We sell garden machines online, straight to households with large lawns. Our customers want a robotic lawn mower that finds its way by satellite positioning, with no wire to bury. It should cut planned lanes, return to our existing dock, and need nothing from its owner but fresh blades.

It arrives by parcel, ready to run. Drops in transit must not crack it. Owners should be able to change the blades, battery and outer panels themselves, so that a small fault does not send the whole machine back. One person carries it by one hand, and lifting it must stop the blades. It must notice a bump from any side. It lives outdoors in sun and rain from spring to autumn, is hosed clean, and works at 0 to 45 °C. The positioning reference station is a separate product.

| Need | Target or limit |
|---|---|
| Volume | 15,000 a year |
| Lawn | 3,000 m² mown within two days of 12 h |
| Running time | 2.5 h a charge at 50 W mean |
| On-board supply | 25.2 V |
| Slope | 50% |
| Cut | at least 230 mm wide; 25 to 55 mm high, set from a phone |
| Size | at most 770 × 580 × 330 mm |
| Mass | at most 14 kg |
| Dock | two sprung contacts, 18 mm apart, 100 mm above ground; 30 V, 4 A |
| Protection | IP45 |
| Safety | EN 50636-2-107; blades still within 2 s of a stop |
| Stop control | withstands a 150 N slap |
| Misuse | whole weight set down on the cutter |
| Parcel | 600 mm drop in its carton |

## Design

## What lawn and slope demand

I plan for 12.7 kg, or 125 N. On a 50% slope gravity pulls back with 125 × 0.447 = 56 N, and rolling in grass adds about 0.1 × 111 = 11 N. On wheels of 126 mm radius that is 67 × 0.126 / 2 = 4.2 N m each, or about 4.5 while speeding up.

At 0.4 m/s with lanes 230 mm apart the mower covers 0.4 × 0.23 × 3,600 = 331 m² an hour. The lawn then takes 9.1 h of mowing, in 3.6 charges. With about 2 h at the dock each time, that is 16 h.

The other load cases are a blocked wheel at its motor's peak of 15 N m, 125 N upward on the disc, 150 N on the stop control, and a head-on collision at full speed.

## Choices that fix the layout

| Question | Chosen | Rejected, and why |
|---|---|---|
| Steering | two driven rear wheels, two front casters | Steered front axle: with a 362 mm wheelbase and 45° of lock it turns on a 362 mm radius, but the next lane is 230 mm away, so every lane end needs shunting |
| Blades | six small ones swinging on a disc | Rigid steel bar, 230 × 40 × 3: it stores 30 J at 2,400 rpm; one 4.4 g blade stores 1.6 J and folds back |
| Height | cutter slides on two rods | Single 150 mm arm: 30 mm of travel tilts the disc 11.5°, or 46 mm across a 230 mm cut |
| Bump and lift | whole shell floats | Front bumper switch: blind to the sides and to lifting |

Motors, battery and circuit boards sit in one sealed chassis of two halves. The battery lies between the gearmotors, centred just behind the axle, so its weight helps the driven wheels. The satellite antenna lies high under the console, with only plastic above it.

## Climbing without slipping

Each wheel has a 25 W brushless motor with a 150:1 planetary gearbox. At 4,600 rpm and 70% efficiency it gives 25 / 482 × 150 × 0.7 = 5.4 N m, against the 4.5 needed, and 31 rpm, or 0.4 m/s.

The wheel sits on a 12 mm hexagon, 23 mm long. At 15 N m the pressure near its corners reaches about 15,000 / (3 × 3.46 × 2.31 × 23) = 27 MPa. I give that to a knurled aluminium hub, with the wheel moulded round it. A 6802 ball bearing behind a lip seal carries the shaft in the motor mount, and the gearbox's own bearings share the wheel's overhang.

Grip is less certain than torque. If the rear wheels carry 85% of the load uphill, the tread needs a grip of 67 / (0.85 × 111) = 0.7. Hence 28 slanted lugs, 9 mm high.

## Cutting, and moving the cut

The blade tips run at 130 mm radius, so the cut is 260 mm wide. An 80 W motor turns the disc directly at 2,400 rpm with 0.32 N m. Each blade pulls on its screw with 0.0044 × 251² × 0.108 = 30 N.

An M8 screw lifts the motor's cup. Its thread rises 1.25 / (π × 7.2) = 0.055, well under a friction of about 0.15, so it holds without a brake. The lift motor's 200 rpm, halved by gears, gives 2 mm/s over 20 to 65 mm.

The rods stand halfway between disc and screw. With friction of 0.15 and bushes 38 mm apart, the screw must then push 1.8 times the load; with the rods abreast of the disc it would be 2.4 times. One rod runs in round bushes and the other in slotted ones, so moulding scatter in the rods' spacing cannot bind the cup.

A rubber bellows closes the gap between cup and chassis. It has about 150 mm of wall for a span of 73 mm at the lowest cut, so it is never taut.

## A shell that feels a bump

Four rubber posts carry the shell, each giving about 4 N/mm sideways. In a collision the 10.3 kg behind the shell brings 10.3 × 0.4² / 2 = 0.8 J. The posts take ½ × 16 × 10² = 800 N mm in 10 mm of travel, peaking at 160 N. Rings on the chassis then stop the shell.

Three magnets in the shell face Hall sensors inside the chassis, so no cable crosses the gap. The carrying handle belongs to the chassis and would not move the shell; a metal touch strip on it should stop the blades instead, but can't be relied on.

## Pieces, materials, processes

At 15,000 a year moulds pay for the plastic pieces. Thermoforming the shell would leave it without bosses for studs, magnets and screws.

| Pieces | Material | Process and what it asks |
|---|---|---|
| Shell, top cover, bumper, tail panel, guard | PP, which bends before it cracks | moulded; draft, even walls |
| Side panels and inserts, lid, button, camera pod | ASA, for sun | moulded |
| Chassis halves, hatches, board carrier, wheels | PP-GF30 | moulded; side slides for the motor seats |
| Motor mounts, cutter cup, lift bridge, disc | PA6-GF30 | moulded; bearing seats in mounts and bridge bored |
| Tyres | TPE | moulded over the wheels |
| Bellows, shell posts | EPDM | pressed |
| Bushes | phosphor bronze | turned; two broached |
| Wheel and disc hubs | aluminium 6061-T6 | turned, broached |
| Caster stems | stainless steel 304 | bent, cross-drilled |
| Blades | steel C45 | blanked, hardened, ground |

Bought: motors, battery, bearings, seals, antennas, camera and fasteners, save the blade screws.

## Power and wiring

Fourteen cells of 3 Ah give a nominal 25.2 V × 6 Ah = 151 Wh; 50 W for 2.5 h takes 125 Wh. Cells of 2.5 Ah would give 126 Wh and no reserve, for charging ends at 29.0 V, short of the full 29.4 V. A power board holds drivers, relays and charging; a logic board holds control, positioning and radio. Leads from the nose pass the cutter on either side. One loop inside the cup follows the cutter's stroke, and clips keep it off the lift gears. The battery's loom is long enough for the pack to come out before it is unplugged.

The stop button, lid and key signal by magnets through the wall. A stop opens the main relay, and a second relay lays the cutter's windings on resistors.

The button turns on two hinges, 20 mm above the deck. A 150 N slap from behind on its corner puts 150 × 94 / 74 = 190 N on the nearer one, whose two cheeks press on the pin with 190 / (2 × 2.1 × 3) = 15 MPa; ASA bears about 40. The hinge's stand alone, 8.6 mm long at its foot, would pry at the 3 mm deck with 190 × 20 / 8.6 = 440 N. Webs ahead of it and across stretch the foot to 23 mm. That leaves 165 N and about 30 MPa in the deck, some half of what warm PP-GF30 bears.

## Building it and opening it again

1. Fit bushes, rods, contacts, camera and wheel drives to the lower chassis.
2. Snap in the bellows. Slide cutter and lift down the rods as one unit, and tie the bellows.
3. Add the power board, then close the equipped upper half on its sealing cord with 20 screws.
4. Fit battery, hatches, casters, guard, disc and wheels.
5. Snap the shell on its posts and press on the top cover.

The owner reaches each blade by one screw and the battery by four. Outer panels come off without opening the sealed chassis.

## Check against the brief

| Target | Verdict |
|---|---|
| 15,000 a year | processes suit it; not costed |
| 3,000 m² in two days | met on paper: 16 h of 24, before turning time |
| 2.5 h at 50 W | not shown: if charging to 29.0 V leaves a tenth unfilled, 151 × 0.9 = 136 Wh stand against 125, and ageing or cold can use up that reserve; to be tested with aged packs at 0 °C, and 18650 cells of higher capacity chosen if they fall short |
| 25.2 V | met: seven cells in series, 7 × 3.6 V |
| 50% slope | torque met, 5.4 against 4.5 N m; grip on wet grass to be tested, and if it stays under 0.7 the tyres need coarser lugs; standing still missed, for want of a brake |
| Cut | met: 260 mm wide against 230, 20 to 65 mm high against 25 to 55; setting by phone to be tested |
| Size | met: 695 × 526 × 300 mm, within 770 × 580 × 330 |
| Mass | 12.7 kg estimated; to be weighed |
| Dock | contacts match in spacing and height; docking, and charging at 30 V and 4 A, to be tested |
| Planned lanes by satellite | antenna provided; lane keeping to be tested |
| Carrying by one hand | handle provided; its strength and hold to be tested |
| IP45 | to be tested |
| EN 50636-2-107, 2 s | missed as long as a lift by the handle may leave the blades running; stop estimated at 1.8 s, to be tested |
| 150 N slap | hinges hold on paper; to be tested |
| Weight on the cutter | screw holds by friction; whole load path to be tested |
| 600 mm drop | to be tested |
| Parcel, ready to run | open: a battery over 100 Wh travels as dangerous goods, so the carrier must be asked |
| Bump from any side, stop on lifting | sensors provided, to be tested; stop on lifting by the handle missed, for the touch strip is doubtful, above all under a glove |
| Sun, rain, 0 to 45 °C | to be tested; recharging in air of 45 °C missed, for charging stops at 45 °C and the enclosed pack is warmer than the air: it needs cells that may charge hotter, and a charging limit raised to suit |

Weak spots, all still open:
- The cut ends 133 mm inside the mower's side, so a strip stays uncut along walls. There the wish for owners who only change blades is missed, and the buyer must say before release whether they may be left to trim.
- There is no parking brake, so standing still on a steep slope is missed: shorted motor windings let the mower creep. Before release each wheel drive needs a brake that holds without power; whether one fits the 20 mm between motor and battery well, beside the motor's lead, and what it draws while driving must still be checked.
- The 0.5 mm touch strip is doubtful under the pull of a carrying hand, and a glove may hide the hand from it, so a stop on every lift is missed. Before release a grip that works a switch, even under a gloved hand, must replace the strip. How it bears the mower's 125 N, yet moves under a light hold, and how its switch is read through the sealed wall must still be worked out.
- The key's blind well can hold water. Before release the key needs a sealing ring under its head, or the well a drain that leads outside the sealed chassis.
- The battery leads and the power board's battery tracks need a heat test at 15 A before release, in the closed chassis at 45 °C. Whatever runs too hot gets more copper.
- The shell's warp, its float on the posts and the tied bellows cuff need trial parts. Some mould shut-offs, gates and sharp corners still need work.

The model that follows has no wheel brakes, no grip with a switch, and no seal or drain for the key's well.

design.py (build123d, millimetres) builds the pieces and their assembly, and ends with product, the parts list, where each made piece names the folder of its shop programs. Its other words: bodies: what moves as one, the first standing still; joins: how the copies of a body hold; joints: a tree, each at 0 in the pose drawn; after: joints that move first; holds_by: the pair that keeps a setting, or hand, or load; stops: copies that meet at the end of a range; couples: gears, screws, belts and cables; followers: pushed along until they touch; rolls: how it runs on the floor; springs: their two ends; cables: drawn only; order: each copy with the way it comes from, and how far; show: about six seconds of the product at work; comes_out: pulls right out; along: threaded on before the wire is fixed; flexes: a piece that bends as the hinge; slings: cloth or cord fast to two bodies; in_place: wound, tied or threaded where it sits; yearly: how many are made in a year; spec: the ratings, loads, sizes and flows of such a product; drives: what moves each axis; tools: tool points with their payload. Part 1 of 4:

FILE: design.py
"""X forward, y left, z up; the origin is on the floor under the rear axle."""
import math
from functools import cache

from build123d import *


# ---------------------------------------------------------------- sizes: the skin
AXLE_Z = 126
SHELL_WALL, COVER_WALL, SEAM_GAP = 3, 3, 0.6
ROOF_TOP, ROOF_TOP_X, ROOF_BOW, ROOF_DROOP, ROOF_CROWN = 298, -20, 4400, 203, 3300
DECK_DROP, DISH_DROP = 4.5, 9  # the shell's deck under the roof, and the edge of its console opening
SKIRT_Z, UNDER = 39, 28  # the skirt's lower edge, and where the lofts begin below it

# Rings are left halves, from the tail's middle round to the nose's; a point without z lies on the roof, save in COVER_FOOT and CONSOLE_OPENING.
COVER_FOOT = [(-150, 0), (-148, 78), (-142, 145), (-125, 195), (-86, 213), (-20, 217), (66, 218), (152, 219), (234, 220), (305, 221), (368, 220),
              (420, 210), (462, 186), (492, 147), (510, 100), (518, 51), (520, 0)]
COVER_CHEEK = [(-141, 0, 264), (-139, 76, 264), (-133, 141, 264), (-118, 188, 262), (-83, 207, 261), (-20, 211, 261), (66, 211, 260), (152, 211, 250), (234, 212, 226),
               (305, 212, 200), (366, 210, 178), (416, 200, 168), (457, 177, 164), (488, 141, 164), (507, 97, 164), (515, 50, 164), (517, 0, 164)]
COVER_SHOULDER = [(-137, 0), (-135, 74), (-129, 136), (-113, 180), (-80, 198), (-20, 202), (66, 201), (151, 196), (231, 189), (298, 180), (356, 168),
                  (405, 154), (446, 136), (478, 113), (501, 83), (512, 45), (515, 0)]
COVER_CROWN = [(-127, 0), (-126, 64), (-121, 120), (-107, 155), (-77, 170), (-17, 174), (63, 174), (144, 170), (217, 163), (276, 152), (323, 138),
               (360, 121), (388, 102), (409, 81), (423, 57), (429, 30), (431, 0)]
COVER_SEAM = [(-117, 0), (-116, 54), (-112, 101), (-101, 130), (-74, 142), (-15, 146), (61, 147), (137, 145), (204, 138), (256, 126), (292, 110),
              (316, 91), (330, 71), (338, 52), (342, 34), (344, 17), (345, 0)]
CONSOLE_OPENING = [(-91, 0), (-91, 35), (-88, 63), (-80, 81), (-59, 88), (-10, 90), (56, 92), (127, 93), (189, 91), (233, 83), (264, 71),
                   (285, 57), (298, 43), (305, 30), (309, 19), (311, 9), (312, 0)]
SHOULDER_ROUND = [4, 4, 5, 7, 8, 9, 11, 16, 22, 27, 29, 27, 21, 14, 9, 6, 6]
WELL_Z, WELL_SLOPE = 264, 0.085  # the lower edge of the console opening at x = 0, and its fall to the front

SKIRT_TOP = [(-145, 0, 71), (-143, 76, 71), (-138, 141, 71), (-122, 190, 71), (-85, 209, 71), (-18, 216, 71), (69, 221, 71), (154, 232, 71), (232, 247, 71), (299, 257, 71), (362, 261, 71),
             (422, 256, 69), (476, 226, 62), (510, 172, 55), (526, 110, 53), (533, 54, 53), (535, 0, 53)]
SHELF_CREASE = [(-137, 0, 80), (-135, 74, 80), (-130, 138, 80), (-115, 183, 80), (-82, 202, 80), (-18, 209, 80), (69, 213, 80), (154, 214, 80), (234, 203, 92), (303, 199, 104),
                (364, 221, 90), (420, 225, 78), (467, 200, 68), (499, 156, 62), (516, 104, 60), (523, 52, 60), (525, 0, 60)]
WALL_TOP = [(-135, 0, 120), (-133, 73, 120), (-128, 137, 120), (-113, 181, 120), (-81, 200, 120), (-18, 207, 120), (69, 210, 120), (154, 211, 120), (234, 201, 121), (302, 196, 122),
            (362, 213, 123), (416, 213, 129), (461, 188, 140), (492, 147, 151), (509, 99, 159), (516, 50, 162), (518, 0, 162)]
WALL_BEVEL = [(-133, 0, 128), (-131, 72, 128), (-126, 136, 128), (-112, 179, 128), (-80, 198, 128), (-18, 205, 128), (69, 208, 128), (154, 208, 128), (234, 195, 128), (302, 186, 128),
              (360, 201, 130), (411, 200, 137), (452, 177, 148), (483, 138, 159), (500, 95, 167), (508, 49, 171), (510, 0, 171)]
DECK_SHOULDER = [(-128, 0), (-126, 70), (-121, 131), (-108, 172), (-77, 190), (-18, 196), (67, 195), (151, 191), (229, 182), (295, 173), (351, 161),
                 (397, 147), (434, 129), (463, 106), (483, 77), (492, 41), (495, 0)]

# The fender and tail band: its outer top edge, and the inner end of its ledge.
FENDER_EDGE = [(-155, 0, 279), (-153, 68, 279), (-148, 132, 279), (-138, 187, 278), (-118, 227, 278), (-83, 249, 278), (-38, 256, 278), (8, 258, 277),
               (49, 258, 269), (86, 259, 247), (117, 259, 212), (136, 260, 173), (144, 261, 129), (147, 262, 79), (149, 263, UNDER - 4)]
FENDER_LEDGE = [(-114, 0, 280), (-113, 58, 280), (-110, 108, 280), (-103, 144, 280), (-88, 166, 280), (-64, 176, 280), (-31, 180, 280), (9, 180, 280),
                (52, 180, 274), (90, 180, 252), (125, 180, 220), (153, 180, 180), (168, 180, 133), (175, 180, 79), (178, 180, UNDER - 4)]
FENDER_DEPTH, FENDER_ROUND, FENDER_LEAN = 52, 7, 0.02
ARCH = [(-67, 243), (-39, 255), (-6, 259), (36, 254), (73, 234), (105, 199), (121, 158), (125, 123)]  # x, z
BAND_Z, ARCH_FOOT_X = 242, 126
BUMPER_SEAM = [(395, SKIRT_Z), (397, 71), (409, 85), (467, 78), (566, 62)]  # x, z

# The yellow panel lies in a plane that leans and toes in; its outline is given as x, z.
PANEL_AT, PANEL_TOE, PANEL_LEAN = (51, 206, 274), 0.11, 0.10
PANEL_TOP = [(52, 275), (97, 268), (147, 256), (185, 243), (224, 221), (262, 191), (288, 162), (301, 138), (305, 121)]
PANEL_REAR = [(57, 272), (91, 252), (123, 219), (147, 180), (161, 136), (167, 93)]
PANEL_SCREWS, INSERT_SCREWS = [(135, 232), (190, 112), (272, 130)], [(152, 264), (236, 233), (295, 186)]
PANEL_FOOT = [(168, 81), (305, 106)]
PANEL_WALL, PANEL_DEPTH, PANEL_GROOVES, GROOVE_PITCH, GROOVE_Z = 3, 11, 22, 7.7, 99
# The dark insert's scoop runs from the panel's top edge out to the cover's edge.
SCOOP_CREASE = [(53, 207, 280), (99, 205, 277), (152, 203, 272), (200, 203, 264), (254, 203, 250), (309, 205, 222), (344, 209, 185), (364, 213, 151), (375, 216, 124)]
COVER_EDGE = [(305, 128), (373, 131), (413, 138), (453, 151), (485, 164), (512, 177), (548, 191)]  # x, z
COVER_TAIL_Z = 281
NOSE_OPENING = [(46, 89, 12), (52, 130, 6), (63, 140, 6), (68, 230)]  # y, z, radius
NOSE_BACK_X, NOSE_LEAN = 503, 1.5
SHELF_STUBS, CORNER_WEB = [(182, 72), (286, 91)], [(486, 143, 108), (432, 112, 222)]  # x, z of the stubs under a panel; the ends of the web in each front corner

# The bumper's rails, from the middle back to the seam: its outer top edge, and the inner edge of its ledge.
BUMPER_EDGE = [(532, 0, 62), (530, 54, 62), (523, 111, 63), (508, 173, 65), (475, 226, 68), (430, 253, 70), (380, 261, 71)]
BUMPER_LEDGE = [(511, 0, 69), (509, 52, 69), (502, 106, 70), (488, 160, 73), (460, 199, 78), (419, 222, 83), (380, 225, 84)]
BUMPER_Z, BUMPER_WALL, BUMPER_CHANNEL, BUMPER_NOTCH = 36, 2.6, 14, (105, 47)  # the notch: half width, top
BUMPER_SCREWS, CORNER_SCREW = [(511, 38, 69), (384, 246, 58)], (495.5, 148, 72)  # x, y and the height of the joint

# The tail panel: its plan, and how far each level stands out of it at the middle and at the sides.
TAIL_PLAN = [(-158, 0), (-157, 50), (-154, 98), (-149, 138), (-139, 167), (-120, 183), (-92, 188), (-60, 190), (-30, 186), (-12, 150), (-8, 80), (-8, 0)]
TAIL_FADE = [1, 1, 1, 1, 0.8, 0.1, 0, 0, 0, 0, 0, 0]
TAIL_LEVELS = [(48, -7, -3), (98, 2, -2), (106, -3, -2), (146, 2, 0), (156, -2, 0), (184, -1, 0), (195, 3, 0), (252, -1, 0)]
TAIL_Z, TAIL_EDGE_X = (63, 241.5), (-112, -82)
TAIL_SCREWS, TAIL_CORES = [(-133, 50), (-90, 176)], (276, 278.5)  # the bosses are cored to these heights, a wall under the skin
TAIL_SHELF, TAIL_GUSSET = 4.3, (9, 36)  # the shelf at its root; a gusset's place beside a screw, and its height
TAIL_RIBS = [(-149, 25), (-146, 85), (-140, 130)]
# The inner edges of its shelf, of the rib behind its middle wave, and of its lower lip, which passes behind the handle.
TAIL_EDGES = [(-60, 166), (-104, 162, 8), (-125, 110, 20)], [(-60, 200), (-130, 160, 20), (-140, 90, 60)], [(-60, 168), (-126, 163, 10), (-137, 130, 30), (-145, 76, 40)]

COVER_PEGS, PEG_D, PEG_CUP, PEG_CUP_DEPTH = [(-20, 172), (200, 158), (402, 92)], 8.4, 19, 17
GROMMET_HOLE, GROMMET_PANEL = 12, 1.5

# ---------------------------------------------------------------- sizes: chassis
WALL, RIB = 3, 2.2
PILOT, CLEAR, BOSS_D = 3.3, 4.6, 9  # for thread-forming screws 4.2
SMALL_PILOT, SMALL_CLEAR, SLANT_CLEAR, SMALL_BOSS_D = 2.3, 3.2, 3.8, 6.5  # for thread-forming screws 2.9
STIFF_PILOT = 2.55  # for the same in filled nylon
MAGNET_D, MAGNET_H, GLUE_GAP = 8, 3, 0.1
SHELL_MAGNET_D, MAGNET_BEAD, MAGNET_SUNK = 12, 0.3, 1.2  # it snaps in behind a bead
LARGE_SEAL, SMALL_SEAL = (4, 1.5), (4, 1)  # bore and cord of the O-rings on screws that pass the chassis's wall
SQUEEZED = 0.8  # an O-ring's height in its recess, over its cord
FACE_SEAL, FACE_GROOVE = (46, 2), (45.7, 50.8, 1.5)  # the O-ring at each motor's face; its groove inside, outside and deep
SEAT = 7  # the depth of a moulded press seat
SEAT_24, SEAT_22, BORING_STOCK = 23.93, 21.93, 0.3  # bored seats for bearings 6802, and for 608 and 6900

TUB_PLAN = [(478, 86, 24), (352, 90, 30), (292, 148, 30), (106, 150, 40), (72, 165, 40), (-94, 165, 40)]  # at the rim: x, y, radius
HOUSING_Z, FLOOR_Z, RIM_Z, TUB_DRAFT, TUB_ROUND = 69, 91, 166, 3, 10
HOUSING_RAMP, HOUSING_CHAMFER = (52, 88), [(54, 126), (26, 160)]
FLANGE_Z, FLANGE, GROOVE, GROOVE_DEPTH, TONGUE, CORD = 158, 7.2, 4.6, 5, 2.2, 4  # the seal between the halves
RIM_SCREWS = [(489, 42), (450, 98), (352, 106), (298, 152), (226, 160), (154, 161), (66, 176), (-52, 176), (-105, 120), (-105, 36)]
HATCHES, HATCH_SIZE, HATCH_OPENING, HATCH_SCREW = [(-20, HOUSING_Z), (342, FLOOR_Z)], (102, 124), (73, 83), (41, 54)  # x, z of each
HATCH_GAP, HATCH_SEAT, PRY_SLOT, GASKET_T, GASKET_W = 1.4, 1.5, (9, 3.5), 2, 7
HANDLE_X, HANDLE_Y, HANDLE_Z, HANDLE_CELLS = (-143, -129), 68, (88, 112), 10
GRIP_Y, GRIP_T, GRIP_BEND, GRIP_FOOT, GRIP_LEAD_Z = 64, 0.5, 0.8, 90, 135  # the handle's touch electrode
GRIP_AT = (sum(HANDLE_X) / 2, HANDLE_Y * (1 - 2 / HANDLE_CELLS), HANDLE_Z[1] + GRIP_BEND)  # its screws
BATTERY, BATTERY_PAD, BATTERY_WELL = (70, 80, 92), (66, 76, 4), 52
BATTERY_NOTCH, PACK_SOCKET_X = (19, 37, 74), -16  # depth, floor and top of the room of two missing cells, in which the plug stands and its wires turn
PACK_EAR = 12  # the pack's rear corner over that room, which stands against the carrier's rib
CUTTER_LEAD, SENSOR_LEAD = 6, 3.2  # over their sheaths; a sensor lead has three cores of 0.14 mm2
CLIP_D, CLIP_T, CLIP_W = 5, 1.2, 10  # nylon P-clips
CLIP_HOLE, LEAD_CLIP_HOLE = CLIP_D / 2 + 8, CUTTER_LEAD / 2 + 8
LOOM_CLIPS, LOOM_Z = [(330, -70, 62), (180, -114, 90)], FLOOR_Z + 20  # x, y and turn
FLOOR_RIBS, DOME_RIBS = (150, 210, 270), (-12, 70, 140, 210)
BATTERY_Z = HOUSING_Z + WALL + BATTERY_PAD[2] - 0.5
CARRIER_Z, CARRIER_LEGS, LEG_SEAT = BATTERY_Z + BATTERY[2] + BATTERY_PAD[2] - 1, [(-60, 82), (38, 82)], 14

DOME_Z, TERRACE_Z, DOME_RAMP = 228, 186, (280, 326)  # the upper chassis
POSTS, POST_HEIGHT, POST_EAR, STUD_GAP, STUD_PILOT = [(-48, 122, DOME_Z), (378, 52, TERRACE_Z)], 32, 23, 5, 5
EAR_T, EAR_BOSS = 3.5, (6, 3)  # a post's ear, and the boss in it that takes the screw's clamp
BALL_D, BALL_RISE = 10, 11  # ball and neck as on a stud DIN 71803 C10
FLOAT_PEGS, FLOAT_PEG_D, FLOAT_GAP, FLOAT_RING = [(20, 122, DOME_Z), (424, 0, TERRACE_Z)], 15, 5, 14
FLOAT, BUMP = 5, 10  # the shell's travel forward and sideways, and backward, in which the posts take the 0.8 J of a collision at 0.4 m/s
MOBILE_AT, MOBILE, MOBILE_SCREW = (140, -122, DOME_Z - 16), (100, 20, 0.8), 45  # the modem's antenna

# ---------------------------------------------------------------- sizes: console
CONSOLE_PLAN = [(-78, 0), (-78, 26), (-76, 47), (-68, 58), (-46, 63), (-5, 67), (52, 72), (120, 76), (182, 74), (226, 65), (255, 54), (273, 42), (284, 31), (290, 21),
                (293, 13), (294, 6), (295, 0)]
BAY_Z, KEYPAD_Z, ANTENNA_Z, BAY_X, STEP_X = 260, 279, 250, -9, 108
CONSOLE_WALL, CONSOLE_DROP, CONSOLE_CHAMFER = 2.2, 2.5, 7
LID_X, LID_PIVOT, LID_NOSE, LID_OPEN, LID_LUG_Y = -9.5, (104.5, 285.6), 6, 90, (56, 65)
LID_MAGNET, LID_WINDOW = (4.5, 0), (282.2, 286.6)  # the window in its rear wall takes the catch
# The button's pivot lies behind its whole top, so that a slap anywhere on it turns it the same way.
BUTTON_X, BUTTON_Y, BUTTON_Z, BUTTON_PIVOT, BUTTON_PRESS, BUTTON_LUG_Y = (-65, -10.5), (57, 64), (267, 295), (-57, 280), 7, (32, 42)
BUTTON_WEBS = (19, 12, 270)  # the webs at a hinge stand's foot: reach ahead and to either side of the pivot, and top
BUTTON_STAND, BUTTON_NOTCH = (4.3, 3.5), (18, 291.6)  # half the length of a hinge stand at foot and head; half the width and the top of the notch for the catch
PIN_D, PIN_L, PIN_SEAT, PIN_EYE = 3, 30, 2.97, 3.3  # the pins' grooved middle third grips in the seat, and passes the eyes with its 3.2 over the grooves
STOP_SPRING, STOP_SPRING_D, STOP_SPRING_WIRE, STOP_SPRING_TOP = (-44, 0), 11, 1.1, 289
STOP_MAGNET, HEEL_D, BUTTON_RIBS, BUTTON_RIB_Z = (-21, -36), MAGNET_D + 3, (-33.5, -25), 276
BUTTON_HEEL_Z = BUTTON_PIVOT[1] + (BAY_Z - BUTTON_PIVOT[1] + (STOP_MAGNET[0] + HEEL_D / 2 - BUTTON_PIVOT[0]) * math.sin(math.radians(BUTTON_PRESS))) / math.cos(math.radians(BUTTON_PRESS))
CATCH_PIVOT, CATCH_HALF, CATCH_ARM, CATCH_BITE, CATCH_SWING = (-13.5, 266.5), 5, 2.6, 1.8, 10  # the lid's catch
CATCH_SPRING, CATCH_SPRING_D, CATCH_SPRING_WIRE, CATCH_TAIL_Z = (-27, 0), 5, 0.5, 267
LID_SPRING_WIRE, LID_SPRING_R, LID_SPRING_TURNS, LID_SPRING_PITCH, LID_SPRING_LEG, LID_SPRING_SPREAD, LID_SPRING_TILT = 0.9, 2.6, 10, 1, 16, 9.2, -3.8
KEYS, KEY_D, KEY_SWITCH_H = [(20, 40), (30, 11)], 13, 5.1
LAMPS, LAMP_D = [(46, 0), (46, 16), (58, 34)], 4
KEYPAD_BOARD, KEYPAD_BOARD_Z, KEYPAD_SCREWS = (0, 74, 56), 269, [(4.5, 25), (69.5, 48)]  # x, x, half width
SAFETY_KEY, SAFETY_KEY_D, SAFETY_KEY_Z = (88, 36), 12, 257
ANTENNA_X, ANTENNA_D, ANTENNA_SCREW, ANTENNA_LEAD_X = 196, 84, 34, 168
LEAD_GROMMET = (6.4, 1.5)  # its hole and its bore
ANTENNA_COVER_SCREWS = [(136, 50), (262, 0)]
RAIN_PINS = [(-69, 26), (-69, 38)]
VENT, VENT_D, VENT_HOLE, VENT_RISE = (-30, -22), 14, 7, 1.5  # over the buzzer, sheltered by the stop button
BOARD_T = 1.6
LOGIC_BOARD, LOGIC_Z, LOGIC_SCREWS = (-62, 102, 54), 250, [(-56, 46), (96, 14), (-18, 0)]
POWER_BOARD, POWER_SCREWS, POWER_Z = (-78, 70, 72), [(-72, 66), (64, 66), (-4, 66), (-4, 0)], CARRIER_Z + WALL + 8
HALL_BOARD, HALL_HOLES, HALL_STAND = (30, 18), 11, 7
HALL_SHIFT, HALL_WAYS = 7, (-145, 145, 90)  # how far each chip lies from under its magnet, and which way

# Connectors: length, width and height of each kind's socket, and its height with the plug in.
CONNECTORS = {"motor": (15.7, 7.4, 9.9, 17.6), "cutter": (18, 9.6, 12.8, 23.9), "battery": (13.8, 9.6, 12.8, 23.9), "charge": (6.7, 7.4, 9.9, 17.6), "sensor": (7.9, 4.5, 6, 8),
              "unit": (13.9, 4.5, 6, 8), "link": (25.9, 4.5, 6, 8)}
# Sockets on each board: kind, x, y, turn.
POWER_SOCKETS = {"left": ("motor", -26, 61, 0), "right": ("motor", -26, -61, 180), "cutter": ("cutter", 42, 61, 0), "battery": ("battery", 14, -61, 180), "charge": ("charge", 47, -61, 180),
                 "lift": ("unit", 63, -42, 90), "home": ("sensor", 63, -20, 90), "grip": ("sensor", -70, -40, 90), "link": ("link", -70, 0, 90)}
LOGIC_SOCKETS = {"link": ("link", -40, 0, 90), "keypad": ("link", 52, -47, 0), "left": ("sensor", 8, -47, 0), "right": ("sensor", 8, 47, 0), "front": ("sensor", 72, 47, 0),
                 "rain": ("sensor", -42, 47, 0), "camera": ("unit", 88, -47, 0)}
KEYPAD_SOCKET, HALL_SOCKET, ANTENNA_SOCKET, MOBILE_SOCKET = ("link", 44, 46, 0), ("sensor", 0, 4.5, 0), (95, 0), (54, 38)

# ---------------------------------------------------------------- sizes: wheels and their drives
WHEEL_Y, WHEEL_WIDTH, WHEEL_R, TREAD_R, RIM_R, CAP_R = 198, 52, AXLE_Z, 117, 114, 103
LUGS, LUG_SLANT, LUG_ROOT, LUG_TIP = 28, 20, 7.5, 4.5
CAP_RING, CAP_DISH, CAP_DEPTH, CAP_WALL, CAP_FLUTES = 87, 71, 10, 2.4, 60
CAP_TONGUE = [(92, 52), (-29, 29, 16), (-34, 0, 60)]
CAP_CATCHES, CATCH_W = 8, 16
CAP_BADGE = [(76, 25, 8), (-16, 15, 8)]
PAD_Y, PAD, PAD_BORE, PAD_SCREW = 174, (35, 30), 46, (27, 22)  # the seat of a motor mount: its face, half sizes, bore, screws
GEARBOX_D, GEARBOX_L, WHEEL_MOTOR_L, GEARBOX_SCREWS, GEARBOX_PILOT = 42, 52, 58, 36, 24
AXLE_D, AXLE_HEX, AXLE_SHOULDER, AXLE_END = 15, 12, 20, 43
MOUNT_BEARING, MOUNT_SEAL, MOUNT_HEIGHT = 4, 9.5, 17  # heights over the pad's face
SEAL_SEAT = 25.8  # for a rubber-cased shaft seal 15 x 26 x 7
WHEEL_ORIGIN = WHEEL_Y - PAD_Y  # a wheel's inner face over the pad's
# The metal hub in a wheel: the screw clamps it against the shaft's shoulder.
WHEEL_HUB_D, WHEEL_HUB_Z, WHEEL_HUB_HEX, WHEEL_HUB_GROOVE = 20, (AXLE_SHOULDER - WHEEL_ORIGIN, AXLE_END - WHEEL_ORIGIN + 0.5), AXLE_HEX + 0.05, (17.6, 9, 12)
WHEEL_WASHER, SEAL_WASHER = (6.4, 17, 3), (4.1, 7, 1)

CASTER_X, CASTER_Y, CASTER_TRAIL, CASTER_R, CASTER_HALF, CASTER_GROOVES = 389, 151, 27, 48, 24, 16  # it swings 3.5 clear of the shell at the end of its float
STEM_D, STEM_TOP, STEM_KNEE, STEM_SIDE, STEM_END, STEM_BEND = 10, 177, (106, 95), 33, -17, 15
SOCKET_Z, SOCKET_D = 126, 20
ARM_PLAN, ARM_ROOTS = [(326, 110), (352, 84), (452, 82), (452, 92), (CASTER_X + 4, CASTER_Y + 26, 14)], [(338, 97), (CASTER_X, 83), (438, 81)]
ARM_WALL = 12
BUSH_L, BUSH_FLANGE_T, BUSH_SLOT = SEAT, 1.5, 1.6
CASTER_BUSH, GUIDE_BUSH = (10.2, 14, 18), (8.2, 12, 15)  # bore, body and flange
CASTER_BEARING, CASTER_BEARINGS, CASTER_SCREW_R, CROSS_PIN, CROSS_PIN_L = (STEM_D, 22, 6), (8, -11), 27, 2.5, 14  # bearings 6900
STEM_WASHER, STEM_PLAY = (10.5, 20, 2), 0.5
STEM_PINS = (SOCKET_Z - BUSH_FLANGE_T - STEM_WASHER[2] - CROSS_PIN / 2, RIM_Z + BUSH_FLANGE_T + STEM_WASHER[2] + CROSS_PIN / 2 + STEM_PLAY)
AXLE_PINS = (CASTER_BEARINGS[0] + CASTER_BEARING[2] + CROSS_PIN / 2, CASTER_BEARINGS[1] - CROSS_PIN / 2 - 0.2)

# ---------------------------------------------------------------- sizes: cutter and lift
DISC_X, CUT_Z, CUT_RANGE = 210, 60, (20, 65)  # heights of the cutter's pieces count from the blades' underside
DISC_R, BLADES, BLADE_R, BLADE, BLADE_HEEL, BLADE_BEVEL = 105, 6, 95, (45, 18, 0.8), 10, 20
BLADE_SHOULDER, BLADE_PLAY, BLADE_INSERT, INSERT_HEAD = 6.5, 0.5, (7, 8), (9, 1)  # the shoulder seats on a brass insert M4, whose head lies on top of the disc
BLADE_HEAD, BLADE_CROSS = (10, 3), (2.4, 0.6, 1.8)  # the screw's head; reach, half width and depth of its recess
BLADE_RELIEF = (3.1, 1.2)  # the neck between thread and shoulder
DISC_RIM = BLADE[2] + BLADE_PLAY
HUB_Z, HUB_D, HUB_T, HUB_NECK, HUB_SPIGOT, HUB_SCREW_R, SPINDLE_D, SPINDLE_FLAT = (3, 21.5), 40, 7, 20, 16, 14, 8, 7
GUARD_Z, GUARD_WALL, GUARD_HOLE, GUARD_SCREW_R = 17, 2.5, 52, 33
GUARD_NOSE, GUARD_CORNER, GUARD_SIDE, GUARD_TAIL = 134, (96, 108), 143, (-122, 128)
CUP_Z, CUP_D, CUP_WALL = (21, 138), 80, 2.5
CUTTER_MOTOR, CUTTER_SCREW_R, CUTTER_PILOT = (57, 72), 19, 22
SPINDLE_END = HUB_Z[0] + 0.5 - CUP_Z[0] - WALL  # from the motor's face
WELL_R, WELL_TOP, WELL_HOLE_R = 60, 124, 46  # the room for the bellows
BELLOWS_R, BELLOWS_FOLDS, BELLOWS_WALL, BELLOWS_CREST = (44, 57), 5, 1.2, 1.3  # 150 mm of wall for a span of 75 at the lowest cut
CUFF_Z, CUFF_R, TIE, TIE_HEAD = (CUP_Z[0] + 0.2, CUP_Z[0] + 8), CUP_D / 2 + 2, (4.8, 1.3), (5.6, 8, 7.6)
ROD_R, ROD_ANGLE, ROD_D, ROD_Z, GUIDE_Z = 74, 120, 8, (97, 218), (95, 138)  # halfway to the lead screw, so that the cup can't jam
GUIDE_AT = (ROD_R * math.cos(math.radians(ROD_ANGLE)), ROD_R * math.sin(math.radians(ROD_ANGLE)))
ROD_AT = (DISC_X + GUIDE_AT[0], GUIDE_AT[1])
ROD_SEAT_Z = CUT_RANGE[0] + GUIDE_Z[0] - BUSH_FLANGE_T
BRIDGE_Z, BRIDGE_LEGS, BRIDGE_NOSE = 206, [(110, 44), (DISC_X, 78)], DISC_X + 13
ROD_PLAY, BRIDGE_CLEAR = 0.1, 5.2  # the rods locate the bridge, and the screws in its feet only clamp it
KEEPER_Y = 14.8  # the screws that keep the lead screw's bearing in
LEAD_CLIPS, LEAD_Y, LEAD_Z = (174, 130), 34, 221  # they lead the cutter's cable past the gears, 10 clear of their teeth
BRIDGE_STOP_Z = CUT_RANGE[1] + GUIDE_Z[1] + BUSH_FLANGE_T
SCREW_X, SCREW_PITCH, SCREW_TIP, NUT_Z, NUT_D = 136, 1.25, 132, (118, 134), 13  # M8 lead screw
NUT_FLANGE, NUT_L = (16, 3), SEAT
GEAR_MODULE, PINION_TEETH, GEAR_TEETH, GEAR_Z, GEAR_WIDTH = 1, 20, 40, 217, 7.5
PINION_COLLAR = (26, -2, -0.5)  # diameter, from, to: it lies under the gear, which so keeps the pinion on
PINION_X = SCREW_X - GEAR_MODULE * (PINION_TEETH + GEAR_TEETH) / 2
LIFT_D, LIFT_L, LIFT_OFF, LIFT_SCREW_R, LIFT_SHAFT, LIFT_FLAT = 37, 66, 7, 15.5, 6, 5.5
HOME_AT = (DISC_X - 34, -34)

# ---------------------------------------------------------------- sizes: nose
CONTACT_Y, CONTACT_W, CONTACT_T, CONTACT_X, CONTACT_BEND, CONTACT_LEGS, CONTACT_ANGLES = 9, 14, 0.6, (437, 446, 481), 3, (12, 7), (80, 45)
HOLDER_X, HOLDER_Y, HOLDER_Z, HOLDER_SCREW = (431, 488), 33, (84, 117), (461, 27)
POD_Z, POD, POD_DEPTH, POD_SCREW_Y, POD_GAP, POD_LEAD = 137, (68, 38), 18, 27, 1.4, 15
POD_WINDOW, POD_WINDOW_T, POD_STEP = (46, 32), 1.5, (26, 4, 10)  # beside the lens the pod steps back: from y, below z, to this depth


# ---------------------------------------------------------------- ways of drawing
def roof(x, y):
    """The height of the cover's roof."""
    run = x - ROOF_TOP_X
    return ROOF_TOP - run ** 2 / ROOF_BOW - (run / ROOF_DROOP) ** 4 - y ** 2 / ROOF_CROWN


def on_roof(half, drop=0):
    return [(x, y, roof(x, y) - drop) for x, y in half]


def whole(half):
    """A closed ring from its left half."""
    points = [Vector(*p) for p in half]
    return points + [Vector(p.X, -p.Y, p.Z) for p in points[-2:0:-1]]


def grown(half, by):
    """A left half in plan, moved outward."""
    ring = whole([p[:2] for p in half])
    out = [p + (ring[i + 1] - ring[i - 1]).normalized().cross(Vector(0, 0, -by)) for i, p in enumerate(ring[:len(half)])]
    return [(p.X, p.Y) for p in out]


def level(half, z):
    return [(p[0], p[1], z) for p in half]


def hoop(points):
    """A smooth ring through points, as a left and a right curve."""
    half = len(points) // 2
    sides = (points[:half + 1], 1), (points[half:] + points[:1], -1)
    return Wire([Edge.make_spline(p, [(0, way * (p[1] - p[0]).length, 0), (0, -way * (p[-1] - p[-2]).length, 0)], parameters=list(range(half + 1)), scale=False) for p, way in sides])


def blend(a, corner, b, t):
    return a * (1 - t) ** 2 + corner * (2 * t * (1 - t)) + b * t ** 2


def mitre(before, after, along, wall):
    """How far a corner moves when the faces before and after it move inward by wall."""
    m, n = (along.cross(way).normalized() for way in (before, after))
    return (m + n) * (wall / (1 + m.dot(n)))


def ring_body(halves, rounds, wall=0.0, slope=WELL_SLOPE):
    """A solid through rings, from the flat lowest to a flat last one that falls by slope. rounds: how far each corner between is rounded, or a list along the ring."""
    rings = [whole(h) for h in halves]
    count, last = len(rings[0]), len(rings) - 1
    moved = []
    for k, ring in enumerate(rings):
        moved.append([])
        for i, p in enumerate(ring):
            before = p - rings[k - 1][i] if k else rings[1][i] - p
            after = rings[k + 1][i] - p if k < last else before
            shift = mitre(before, after, ring[(i + 1) % count] - ring[i - 1], wall)
            moved[k].append(p + (shift if 0 < k < last else Vector(shift.X, shift.Y, -wall - (k == last) * slope * shift.X)))
    rails, faces = [hoop(moved[0])], []
    for k, size in enumerate(rounds, 1):
        size = size + size[-2:0:-1] if isinstance(size, list) else [size] * count
        ends = [[p + (q - p) * min(s / (q - p).length, 0.46) for p, q, s in zip(moved[k], moved[k + side], size)] for side in (-1, 1)]
        arc = [hoop([blend(a, p, b, t) for a, p, b in zip(ends[0], moved[k], ends[1])]) for t in ((0, 0.25, 0.5, 0.75, 1) if size[0] else (0,))]
        faces += Shell.make_loft([rails[-1], arc[0]], ruled=True).faces() + (Shell.make_loft(arc).faces() if size[0] else [])
        rails.append(arc[-1])
    end = hoop(moved[last])
    faces += Shell.make_loft([rails[-1], end], ruled=True).faces() + [Face(rails[0]), Face(end)]
    return Solid(Shell(faces))


def rail_body(halves, rounds, wall=0.0):
    """A solid along rails that run from the right end through the middle to the left; they are given as left halves, in turn round the section."""
    rails = [[Vector(*p) for p in half] for half in halves]
    count, moved, faces = len(rails[0]), [], []
    end = Plane(rails[0][-1], z_dir=(rails[1][-1] - rails[0][-1]).cross(rails[2][-1] - rails[1][-1]))
    for k, rail in enumerate(rails):
        along = [Vector(0, 1, 0), *(b - a for a, b in zip(rail, rail[2:])), end.z_dir * end.z_dir.dot(rail[-1] - rail[-2])]
        moved.append([p + mitre(p - rails[k - 1][i], rails[(k + 1) % len(rails)][i] - p, along[i], wall) for i, p in enumerate(rail)])

    def rail_line(half):
        last = (half[-1] * 3 - half[-2] * 4 + half[-3]) / 2
        return Wire([Edge.make_spline(half, [(0, (half[1] - half[0]).length, 0), last], parameters=list(range(count)), scale=False)])

    corners = []
    for k, size in enumerate(rounds):
        ends = [[p + (q - p).normalized() * size for p, q in zip(moved[k], moved[(k + side) % len(rails)])] for side in (-1, 1)]
        corners.append([rail_line([blend(a, p, b, t) for a, p, b in zip(ends[0], moved[k], ends[1])]) for t in ((0, 0.25, 0.5, 0.75, 1) if size else (0,))])
    for corner, then in zip(corners, corners[1:] + corners[:1]):
        faces += (Shell.make_loft(corner).faces() if corner[1:] else []) + Shell.make_loft([corner[-1], then[0]], ruled=True).faces()
    faces.append(Face(Wire([min(f.edges(), key=lambda e: (e.center() - end.origin).length) for f in faces])))
    return Solid(Shell(faces + [f.mirror(Plane.XZ) for f in faces]))


def across(pieces, reach=400):
    """A side outline carried right across the mower. Each piece is a point x, z, or a list of points on a curve."""
    edges, runs = [], [[Vector(x, -reach, z) for x, z in (p if isinstance(p, list) else [p])] for p in pieces]
    for run, then in zip(runs, runs[1:] + runs[:1]):
        edges += [Edge.make_spline(run)] if len(run) > 1 else []
        edges += [Edge.make_line(run[-1], then[0])] if (run[-1] - then[0]).length > 0.01 else []
    return Solid.extrude(Face(Wire(edges)), (0, 2 * reach, 0))


def outline(points, grow=0.0):
    """A closed outline in plan through corners x, y or x, y, radius, taken anticlockwise and moved outward by grow."""
    edges, ends, count = [], [], len(points)
    for k, point in enumerate(points):
        p, a, b = (Vector(*points[j % count][:2]) for j in (k, k - 1, k + 1))
        into, out = (p - a).normalized(), (b - p).normalized()
        turn = math.atan2(into.cross(out).Z, into.dot(out))
        p += mitre(into, out, Vector(0, 0, -1), grow)
        radius = max(point[2] + math.copysign(1, turn) * grow, 0.4) if len(point) > 2 else 0
        back = radius * math.tan(abs(turn) / 2)
        ends.append((p - into * back, p + (out - into).normalized() * (radius / math.cos(turn / 2) - radius), p + out * back, radius))
    for (a, m, b, radius), then in zip(ends, ends[1:] + ends[:1]):
        edges += ([Edge.make_three_point_arc(a, m, b)] if radius else []) + [Edge.make_line(b, then[0])]
    return Wire(edges)


def paired(half):
    """An anticlockwise outline from its left half, given from the front to the back."""
    return list(half) + [(p[0], -p[1], *p[2:]) for p in half[::-1] if p[1]]


def oblong(x0, x1, y0, y1, radius=0):
    return [(x, y, radius) if radius else (x, y) for x, y in ((x1, y0), (x1, y1), (x0, y1), (x0, y0))]


def slab(points, z0, z1, draft=1.0, grow=0.0):
    """The outline at z0, drawn to z1; it narrows by draft on the way."""
    lean = abs(z1 - z0) * math.tan(math.radians(draft))
    return Solid.make_loft([Pos(0, 0, z0) * outline(points, grow), Pos(0, 0, z1) * outline(points, grow - lean)], ruled=True)


def post(x, y, z0, z1, d, draft=1.0):
    """A round boss or hole of diameter d at z0 that narrows by draft toward z1."""
    at, high = Plane((x, y, z0), x_dir=(1, 0, 0), z_dir=(0, 0, math.copysign(1, z1 - z0))), abs(z1 - z0)
    return Solid.make_cone(d / 2, d / 2 - high * math.tan(math.radians(draft)), high, at) if draft else Solid.make_cylinder(d / 2, high, at)


def boss(x, y, face, root, d):
    """A boss of diameter d at its face, with draft toward its root."""
    return post(x, y, face, root, d, -0.7)


def seal_recess(size):
    """For an O-ring round a screw; it is sunk into the face z = 0 toward +z."""
    bore, cord = size
    return post(0, 0, 0, SQUEEZED * cord, bore + 2.4 * cord, 0)


def bored_seat(d, depth):
    """With its lead-in; it is sunk into the face z = 0 toward -z."""
    return turned([(0, -depth), (d / 2, -depth), (d / 2, -0.8), (d / 2 + 0.4, 0), (0, 0)])


def rib(a, b, z0, z1, thick, draft=0.6):
    """A rib from a to b in plan, thick at its root z0."""
    a, b = Vector(*a), Vector(*b)
    side = (b - a).normalized().cross(Vector(0, 0, thick / 2))
    return slab([(p.X, p.Y) for p in (a + side, b + side, b - side, a - side)], z0, z1, draft)


def turned(profile):
    """A solid of revolution about z from corners r, z or r, z, radius."""
    return Solid.revolve(Plane.XZ * Face(outline(profile)), 360, Axis.Z)


def both(shape):
    return [shape, shape.mirror(Plane.XZ)]


def polar(radius, count, start=0):
    return [(radius * math.cos(a), radius * math.sin(a)) for a in (math.radians(start + 360 * k / count) for k in range(count))]


def mirrored(points):
    return [(p[0], side * p[1], *p[2:]) for p in points for side in ((1, -1) if p[1] else (1,))]


def sideways(points, grow=0.0, reach=400):
    """An anticlockwise outline x, z or x, z, radius, carried right across the mower."""
    return Solid.extrude(Plane.XZ.offset(reach) * Face(outline(points, grow)), (0, 2 * reach, 0))


def rim_edges(part, way):
    """The edges round all the faces of part that look up (1) or down (-1)."""
    edges = [e for f in part.faces() if f.normal_at().Z * way > 0.4 for e in f.edges()]
    return [e for e in edges if sum(e.is_same(other) for other in edges) == 1]


def facing(x, y, z, way=(0, 0, 1)):
    """A place whose z axis points along way."""
    way = Vector(way).normalized()
    return Plane((x, y, z), x_dir=(0, 1, 0) if abs(way.X) > 0.7 else Vector(1, 0, 0) - way * way.X, z_dir=way).location


def hexagon(flats):
    return polar(flats / math.sqrt(3), 6)


def d_bore(d, over_flat, z0, z1):
    """A bore with a flat toward +y."""
    return post(0, 0, z0, z1, d, 0) & slab(oblong(-d, d, -d, over_flat - d / 2), z0 - 1, z1 + 1, 0)


UP, DOWN, AHEAD, BEHIND = (0, 0, 1), (0, 0, -1), (1, 0, 0), (-1, 0, 0)


# ---------------------------------------------------------------- shell and covers
PANEL_NORMAL = Vector(PANEL_TOE, 1, PANEL_LEAN).normalized()
PANEL_PLANE = Plane(PANEL_AT, x_dir=(-1, PANEL_TOE, 0), z_dir=PANEL_NORMAL)


def on_panel(x, z):
    return Vector(x, PANEL_AT[1] - PANEL_TOE * (x - PANEL_AT[0]) - PANEL_LEAN * (z - PANEL_AT[2]), z)


def well_floor(half):
    return [(x, y, WELL_Z - WELL_SLOPE * x) for x, y in half]


@cache
def hood(wall=0.0):
    """The whole body of top cover and side inserts."""
    inner = grown(COVER_SEAM, -12)
    rings = [level(COVER_FOOT, 100), COVER_CHEEK, on_roof(COVER_SHOULDER), on_roof(COVER_CROWN), on_roof(inner), well_floor(grown(CONSOLE_OPENING, 6))]
    return ring_body(rings, [50, SHOULDER_ROUND, 50, 0], wall)


def scoop(wall=0.0):
    """What is taken out of the cover's left flank above the yellow panel."""
    feet = [(-10, 274), *PANEL_TOP, (300, 90)]
    creases = [(-10, 213, 278), *SCOOP_CREASE, (376, 217, 90)]
    sections = []
    for foot, crease in zip(feet, creases):
        foot, crease = on_panel(*foot), Vector(*crease)
        way = (crease - foot).normalized()
        a, b = foot - way * 14, crease + way * 30
        a, b = (p - Vector(0, wall * 1.06, 0) for p in (a, b))
        sections.append(Wire.make_polygon([a, b, Vector(b.X, 250, b.Z), Vector(a.X, 250, a.Z)]))
    return Solid.make_loft(sections)


def crease_line(rise):
    return [(p[0] + rise, p[-1] + rise) for p in (*SCOOP_CREASE[:-1], COVER_EDGE[1])]


def under_cover(rise=0.0):
    """All that lies below the cover's lower edge."""
    return across([(-260, 0), (-260, COVER_TAIL_Z + rise), (0, COVER_TAIL_Z + rise), crease_line(rise), [(x + rise, z + rise) for x, z in COVER_EDGE[1:]],
                   (640, COVER_EDGE[-1][1] + rise), (640, 0)])


def seam_prism(grow):
    return Solid.make_loft([hoop(whole(level(grown(COVER_SEAM, grow + lean), z))) for z, lean in ((200, 1), (310, -1))], ruled=True)


def cup_floor(x, y):
    return round(roof(x, y)) - PEG_CUP_DEPTH


@cache
def make_top_cover():
    pegs = mirrored(COVER_PEGS)
    with BuildPart() as cover:
        add(hood())
        add([under_cover(), seam_prism(1.5)], mode=Mode.SUBTRACT)
        add(hood(COVER_WALL), mode=Mode.SUBTRACT)
        add([post(x, y, cup_floor(x, y) - 4.5, 310, PEG_D, -0.6) & hood(COVER_WALL / 2) for x, y in pegs])
        add([post(x, y, cup_floor(x, y) - 4.5, cup_floor(x, y) - 6, PEG_D, 25) for x, y in pegs])
        add([post(x, y, cup_floor(x, y) - 7, roof(x, y) - 3.5, PEG_D - 3.4, 0.6) for x, y in pegs], mode=Mode.SUBTRACT)
    return cover.part


def fender(wall=0.0):
    """The wheel arches and the band round the tail."""
    feet, heels = [], []
    for (x, y, z), (u, v, w) in zip(FENDER_EDGE, FENDER_LEDGE):
        way = Vector(-max(x, 0), 0, min(AXLE_Z - z, 0) * (z > UNDER)).normalized() * FENDER_DEPTH
        out = Vector(x - u, y - v).normalized() if x < 0 else Vector(0, 1)
        feet.append(tuple(Vector(x, y, z) + way - out * (way.Z * FENDER_LEAN * (1 - 2 * out.X))))
        heels.append(tuple(Vector(u, v, w) + way * 1.4))
    return rail_body([feet, FENDER_EDGE, FENDER_LEDGE, heels], [0, FENDER_ROUND - wall, 0, 0], wall)


def panel_pocket(wall=0.0):
    """The left yellow panel's recess, open to the top."""
    (x0, z0), (x1, z1) = PANEL_FOOT
    gap = SEAM_GAP + wall
    low = z0 - (z1 - z0) / (x1 - x0) * (x0 - 140) - gap
    corners = [(30 - wall, low), (140, low), (x1 + gap, z1 - gap), (x1 + gap + 4, 310), (26 - wall, 310)]
    return Solid.extrude(Face(Wire.make_polygon([on_panel(x, z) - Vector(0, (PANEL_DEPTH + wall) / PANEL_NORMAL.Y, 0) for x, z in corners])), (0, 60, 0))


def nose_pocket(wall=0.0, back=0.0):
    """The opening for the dock, the lamp and the camera."""
    sill = Vector(NOSE_BACK_X, 0, NOSE_OPENING[0][1])
    ring = NOSE_OPENING + [(-p[0], *p[1:]) for p in NOSE_OPENING[::-1]]
    return (Plane.YZ * slab(ring, 560, NOSE_BACK_X - wall - back, 0, wall)).rotate(Axis(sill, (0, 1, 0)), -NOSE_LEAN)

@cache
def shell_body(wall=0.0):
    """The shell's whole body, or the room in it."""
    rings = [level(grown(SKIRT_TOP, 2), UNDER), SKIRT_TOP, SHELF_CREASE, WALL_TOP, WALL_BEVEL, on_roof(DECK_SHOULDER, DECK_DROP + 1), on_roof(grown(COVER_CROWN, -5), DECK_DROP + 1),
             on_roof(grown(COVER_SEAM, 0.6), DECK_DROP), on_roof(COVER_SEAM), on_roof(CONSOLE_OPENING, DISH_DROP), well_floor(grown(CONSOLE_OPENING, -3))]
    cups = [post(x, y, cup_floor(x, y) - GROMMET_PANEL * wall / SHELL_WALL, 310, PEG_CUP + 1.6 * wall, -2) for x, y in mirrored(COVER_PEGS)]
    body = ring_body(rings, [3, 3, 4, 0, SHOULDER_ROUND, 50, 0, 0, 4], wall)
    return body.cut(*both(panel_pocket(wall)), nose_pocket(wall)).fuse(fender(wall)).cut(*cups)


def under_shell(rise=0.0):
    """All that lies below the shell's lower edge."""
    arch = [(x + rise * (z < 200), z + rise) for x, z in ARCH]
    return across([(-260, -20), (-260, BAND_Z + rise), arch, (ARCH_FOOT_X + rise, SKIRT_Z + rise), *((x - rise, z + rise) for x, z in BUMPER_SEAM),
                   (640, BUMPER_SEAM[-1][1] + rise), (640, -20)])


def panel_places(depth):
    """The screws of yellow panels and inserts, at that depth under the panels' faces and looking inward."""
    places = [(on_panel(x, z) - PANEL_NORMAL * depth, -PANEL_NORMAL) for x, z in PANEL_SCREWS + INSERT_SCREWS]
    return [facing(p.X, side * p.Y, p.Z, (n.X, side * n.Y, n.Z)) for side in (1, -1) for p, n in places]


def deck_underside(x, y):
    return roof(x, y) - DECK_DROP - SHELL_WALL - (2.4 if x > COVER_SEAM[-1][0] else -0.4)


def panel_holes(reach):
    """The shell's holes for those screws run straight across, from inside its wall outward."""
    middles = [place.position for place in panel_places(PANEL_DEPTH + SHELL_WALL / 2)]
    return [facing(*p, (0, math.copysign(1, p.Y), 0)) * post(0, 0, -2.2, reach, SLANT_CLEAR, 0) for p in middles]


def magnet_pocket():
    """In the end of a peg: lead-in, bead and seat."""
    r, top = SHELL_MAGNET_D / 2, MAGNET_SUNK + MAGNET_H
    return turned([(0, 0), (r + 0.1, 0), (r - MAGNET_BEAD, MAGNET_SUNK - 0.4), (r - MAGNET_BEAD, MAGNET_SUNK - 0.1), (r, MAGNET_SUNK), (r, top), (0, top)])


def gussets(x, y, tip):
    """Four webs round a magnet's peg, from the deck down to tip"""
    root = roof(x, y) + 12
    cone = post(x, y, tip, root, FLOAT_PEG_D - 1, -math.degrees(math.atan2(20, deck_underside(x, y) - tip)))
    return [rib((x - u, y - v), (x + u, y + v), root, tip - 1, 2.5, 0.5) & cone for u, v in ((60, 0), (0, 60))]


def corner_web():
    (x0, y0, z0), (x1, y1, z1) = CORNER_WEB
    return rib((x1, y1), (2 * x0 - x1, 2 * y0 - y1), z1, z0, 3, 0.5) & sideways([(x1, z1), (x0, z0), (x0 + 12, z0), (x0 + 12, z1)])


@cache
def make_shell():
    studs = [(x, y, z + POST_HEIGHT + STUD_GAP) for x, y, z in mirrored(POSTS)]
    pegs = [(x, y, z + FLOAT_GAP) for x, y, z in mirrored(FLOAT_PEGS)]
    screws, corners = mirrored(BUMPER_SCREWS) + [(x, y, tail_top(x) + 0.03) for x, y in mirrored(TAIL_SCREWS)], mirrored([CORNER_SCREW])
    stubs = mirrored([(x, on_panel(x, z).Y - PANEL_DEPTH + 3, z) for x, z in SHELF_STUBS])
    with BuildPart() as shell:
        add(shell_body())

        # its lower edge and the room in it, round the bosses for ball studs, magnets, bumper and tail panel
        bosses = [boss(x, y, z, 305, 12) for x, y, z in studs]
        bosses += [boss(x, y, z, 305, FLOAT_PEG_D) for x, y, z in pegs]
        bosses += [boss(x, y, z, z + (18.5 if abs(y) < 40 else 90), BOSS_D) for x, y, z in screws]
        bosses += [boss(x, y, z, z + 70, SMALL_BOSS_D) for x, y, z in corners]
        webs = [web for x, y, z in mirrored(FLOAT_PEGS) for web in gussets(x, y, z + FLOAT_RING + 3)] + both(corner_web())
        add(under_shell().cut(*bosses), mode=Mode.SUBTRACT)
        add(shell_body(SHELL_WALL).cut(*bosses, *webs, *(boss(x, y, z, z + 13, BOSS_D) for x, y, z in stubs)), mode=Mode.SUBTRACT)

        # the openings for nose and console
        nose = nose_pocket(0.05, 5) & sideways(oblong(480, NOSE_BACK_X + 1, 60, 240))
        console = Solid.extrude(Face(hoop(whole(level(grown(CONSOLE_OPENING, -4), 220)))), (0, 0, 60))
        add([nose, console], mode=Mode.SUBTRACT)

        # holes for studs, magnets, screws and the top cover's grommets
        holes = [post(x, y, z, deck_underside(x, y), STUD_PILOT, 0.6) for x, y, z in studs]
        holes += [Pos(*p) * magnet_pocket() for p in pegs]
        holes += [post(x, y, z + MAGNET_SUNK + MAGNET_H, deck_underside(x, y) - 1.5, SHELL_MAGNET_D - 1, 1) for x, y, z in pegs]
        holes += [post(x, y, z, z + 17, PILOT, 0.5) for x, y, z in mirrored(BUMPER_SCREWS)]
        holes += [post(x, side * y, tail_top(x), top, PILOT, 0.5) for (x, y), top in zip(TAIL_SCREWS, TAIL_CORES) for side in SIDES]
        holes += [post(x, y, z, z + 23, SMALL_PILOT, 0.5) for x, y, z in corners]
        holes += [post(x, y, z, z + 7, BOSS_D - 4) for x, y, z in stubs]
        holes += [post(x, y, cup_floor(x, y) - 3, cup_floor(x, y) + 1, GROMMET_HOLE, 0) for x, y in mirrored(COVER_PEGS)]
        add(holes + panel_holes(3), mode=Mode.SUBTRACT)
    return shell.part


def panel_outline(depth):
    """The yellow panel's edge at that depth under its face, in the panel's own plane."""
    def flat(x, z):
        p = PANEL_PLANE.to_local_coords(on_panel(x, z))
        return Vector(p.X, p.Y, -depth)
    inset = depth / 8
    top = [flat(PANEL_REAR[0][0] + 5 * inset, PANEL_TOP[0][1] - 1 - inset), *(flat(x - inset, z - inset) for x, z in PANEL_TOP[1:])]
    rear = [flat(x + 5 * inset, z + inset * (k > 0) - 2 * (k == 0)) for k, (x, z) in enumerate(PANEL_REAR)]
    (x0, z0), (x1, z1) = PANEL_FOOT
    heel, corner, toe = flat(x0 + 12, z0 + 2 + 2 * inset), flat(x0 + 5 * inset, z0 + 2 * inset), flat(x1 - inset, z1 + 2 * inset)
    return Wire([Edge.make_spline(top), Edge.make_line(top[-1], toe), Edge.make_line(toe, heel), Edge.make_bezier(heel, corner, rear[-1]), Edge.make_spline(rear[::-1]),
                 Edge.make_line(rear[0], top[0])])


def between(points, z):
    """Where a falling edge of points x, z passes that height."""
    (x0, z0), (x1, z1) = next((a, b) for a, b in zip(points, points[1:]) if b[1] <= z)
    return x0 + (x1 - x0) * (z - z0) / (z1 - z0)


def panel_groove(z):
    """A level groove that runs out at the panel's rear edge."""
    front_edge = [*PANEL_TOP, PANEL_FOOT[1], (PANEL_FOOT[0][0], PANEL_FOOT[0][1] + 6)]
    a, b = (PANEL_PLANE.to_local_coords(on_panel(x, z)) for x in (between(PANEL_REAR, z) - 6, min(between(front_edge, z), between(front_edge, z + 6)) - 8))
    return rib((a.X, a.Y), (b.X, b.Y), 0.2, -1, 4, 45)


def panel_grooves():
    return [panel_groove(GROOVE_Z + k * GROOVE_PITCH) for k in range(PANEL_GROOVES)]


@cache
def make_left_panel():
    with BuildPart() as panel:
        loft([Face(panel_outline(0)), Face(panel_outline(PANEL_WALL))], ruled=True)
        add(panel_grooves(), mode=Mode.SUBTRACT)
        for p in (PANEL_PLANE.to_local_coords(on_panel(x, z)) for x, z in PANEL_SCREWS):
            add(boss(p.X, p.Y, -PANEL_DEPTH, -2, SMALL_BOSS_D))
            add(post(p.X, p.Y, -PANEL_DEPTH, -PANEL_WALL, SMALL_PILOT, 0.5), mode=Mode.SUBTRACT)
    return panel.part


@cache
def make_right_panel():
    with BuildPart() as panel:
        add(make_left_panel())
        mirror(about=Plane.YZ, mode=Mode.REPLACE)
    return panel.part


def in_panel_plane(shape):
    return shape.transform_shape(PANEL_PLANE.forward_transform)


def flank(wall=0.0):
    return in_panel_plane(hood(wall).cut(scoop(wall)))


def insert_foot(rise=0.0):
    return [(x + rise, z + SEAM_GAP + rise) for x, z in PANEL_TOP[:-1]]


@cache
def make_left_insert():
    screws = [PANEL_PLANE.to_local_coords(on_panel(x, z)) for x, z in INSERT_SCREWS]
    with BuildPart() as insert:
        add(flank())
        add(in_panel_plane(Pos(0, 200, 0) * across([insert_foot(), COVER_EDGE[0], crease_line(-SEAM_GAP / 2)[::-1]], 50)), mode=Mode.INTERSECT)
        add(flank(COVER_WALL).cut(*(boss(p.X, p.Y, -PANEL_DEPTH, 20, SMALL_BOSS_D) - post(p.X, p.Y, -PANEL_DEPTH, 20, SMALL_PILOT, 0.5) for p in screws)), mode=Mode.SUBTRACT)
    return insert.part


@cache
def make_right_insert():
    with BuildPart() as insert:
        add(make_left_insert())
        mirror(about=Plane.YZ, mode=Mode.REPLACE)
    return insert.part


BUMPER_BOSSES = mirrored([(*BUMPER_SCREWS[0], CLEAR), (*CORNER_SCREW, SMALL_CLEAR)])


def bumper_rail(inward, z=None, drop=0.0):
    """A line along the bumper, inward of its outer edge: at height z, or drop under its ledge."""
    rail = []
    for edge, ledge in zip(BUMPER_EDGE, BUMPER_LEDGE):
        way = Vector(ledge) - Vector(edge)
        p = Vector(edge) + way * (inward / math.hypot(way.X, way.Y))
        rail.append((p.X, p.Y, p.Z - drop if z is None else z))
    return rail


def bumper_room():
    """What the bumper's core reaches: all under the middle of its ledge."""
    w = BUMPER_WALL / 2
    inner = [(x + (x - u) / 4, y + (y - v) / 4, z + (z - t) / 4 - w) for (x, y, z), (u, v, t) in zip(BUMPER_LEDGE, BUMPER_EDGE)]
    return rail_body([bumper_rail(w - 1, UNDER), bumper_rail(w, drop=w + 1), inner, level(inner, UNDER)], [0] * 4)


def ahead_of_seam():
    return across([(BUMPER_SEAM[0][0], -20), *((x + SEAM_GAP, z - 0.3) for x, z in BUMPER_SEAM[1:3]), (415, 100), (640, 100), (640, -20)])


@cache
def make_bumper():
    w, inner = BUMPER_WALL, BUMPER_CHANNEL
    rails = [bumper_rail(-1.5, BUMPER_Z), BUMPER_EDGE, BUMPER_LEDGE, [(x, y, z - w) for x, y, z in BUMPER_LEDGE], bumper_rail(inner, drop=w), bumper_rail(inner - 0.5, BUMPER_Z + 6),
             bumper_rail(inner - 2.1, BUMPER_Z + 6), bumper_rail(inner - 2.6, drop=w), bumper_rail(w + 0.3, drop=w), bumper_rail(w - 1.5, BUMPER_Z)]
    lines = [Edge.make_spline([(x, -y, z) for x, y, z in r[:0:-1]] + r, parameters=list(range(13))) for r in (bumper_rail(w / 2, drop=w / 2), bumper_rail(inner - 1.3, drop=w / 2))]
    with BuildPart() as bumper:
        add(rail_body(rails, [0, 3] + [0] * 8))
        add(ahead_of_seam(), mode=Mode.INTERSECT)
        for a, b in ((lines[0] @ t, lines[1] @ t) for t in (0.08, 0.13, 0.18, 0.23, 0.33, 0.39, 0.5, 0.61, 0.67, 0.77, 0.82, 0.87, 0.92)):
            add(rib((a.X, a.Y), (b.X, b.Y), 90, BUMPER_Z + 8, 2.4) & bumper_room())
        for x, y, z, clear in BUMPER_BOSSES:
            add(post(x, y, z, BUMPER_Z + 7, 15))
            add([post(x, y, z - 3, BUMPER_Z, 9.4, -1), post(x, y, z - 4, z + 2, clear, 0)], mode=Mode.SUBTRACT)
        x, y, z = BUMPER_SCREWS[1]
        add(both(slab(oblong(x - 6, x + 15.5, y - 5, y + 7, 2), z, z - 3)))
        add(both(slab(oblong(x, x + 17, y - 5.6, y + 20), 90, z - 3, 0.6) & bumper_room() & ahead_of_seam()))
        add(both(post(x, y, z - 4, z + 1, CLEAR, 0)), mode=Mode.SUBTRACT)
        add(Plane.YZ * slab(oblong(-BUMPER_NOTCH[0], BUMPER_NOTCH[0], 20, BUMPER_NOTCH[1], 8), 490, 560, 0), mode=Mode.SUBTRACT)
    return bumper.part


@cache
def tail_body(wall=0.0):
    rings = []
    for z, middle, side in TAIL_LEVELS:
        rings.append([(*grown(TAIL_PLAN, side + (middle - side) * fade)[k], z) for k, fade in enumerate(TAIL_FADE)])
    return ring_body(rings, [4, 3, 4, 3, 3, 5], wall, 0)


def tail_top(x):
    """The tail panel's top edge falls to the front, for draft."""
    return TAIL_Z[1] - (x + 170) / 100


def tail_side():
    """The tail panel from the side."""
    return sideways([(-200, TAIL_Z[0] - 1), (TAIL_EDGE_X[0], TAIL_Z[0]), (TAIL_EDGE_X[1], tail_top(TAIL_EDGE_X[1])), (-200, tail_top(-200))])


def under_shelf(x):
    """The underside of the tail panel's shelf rises to the front."""
    return 2 * TAIL_Z[1] - TAIL_SHELF - tail_top(x)


def tail_holes(top):
    return [post(x, y, under_shelf(x) - 0.2, top, CLEAR, 0) for x, y in mirrored(TAIL_SCREWS)]
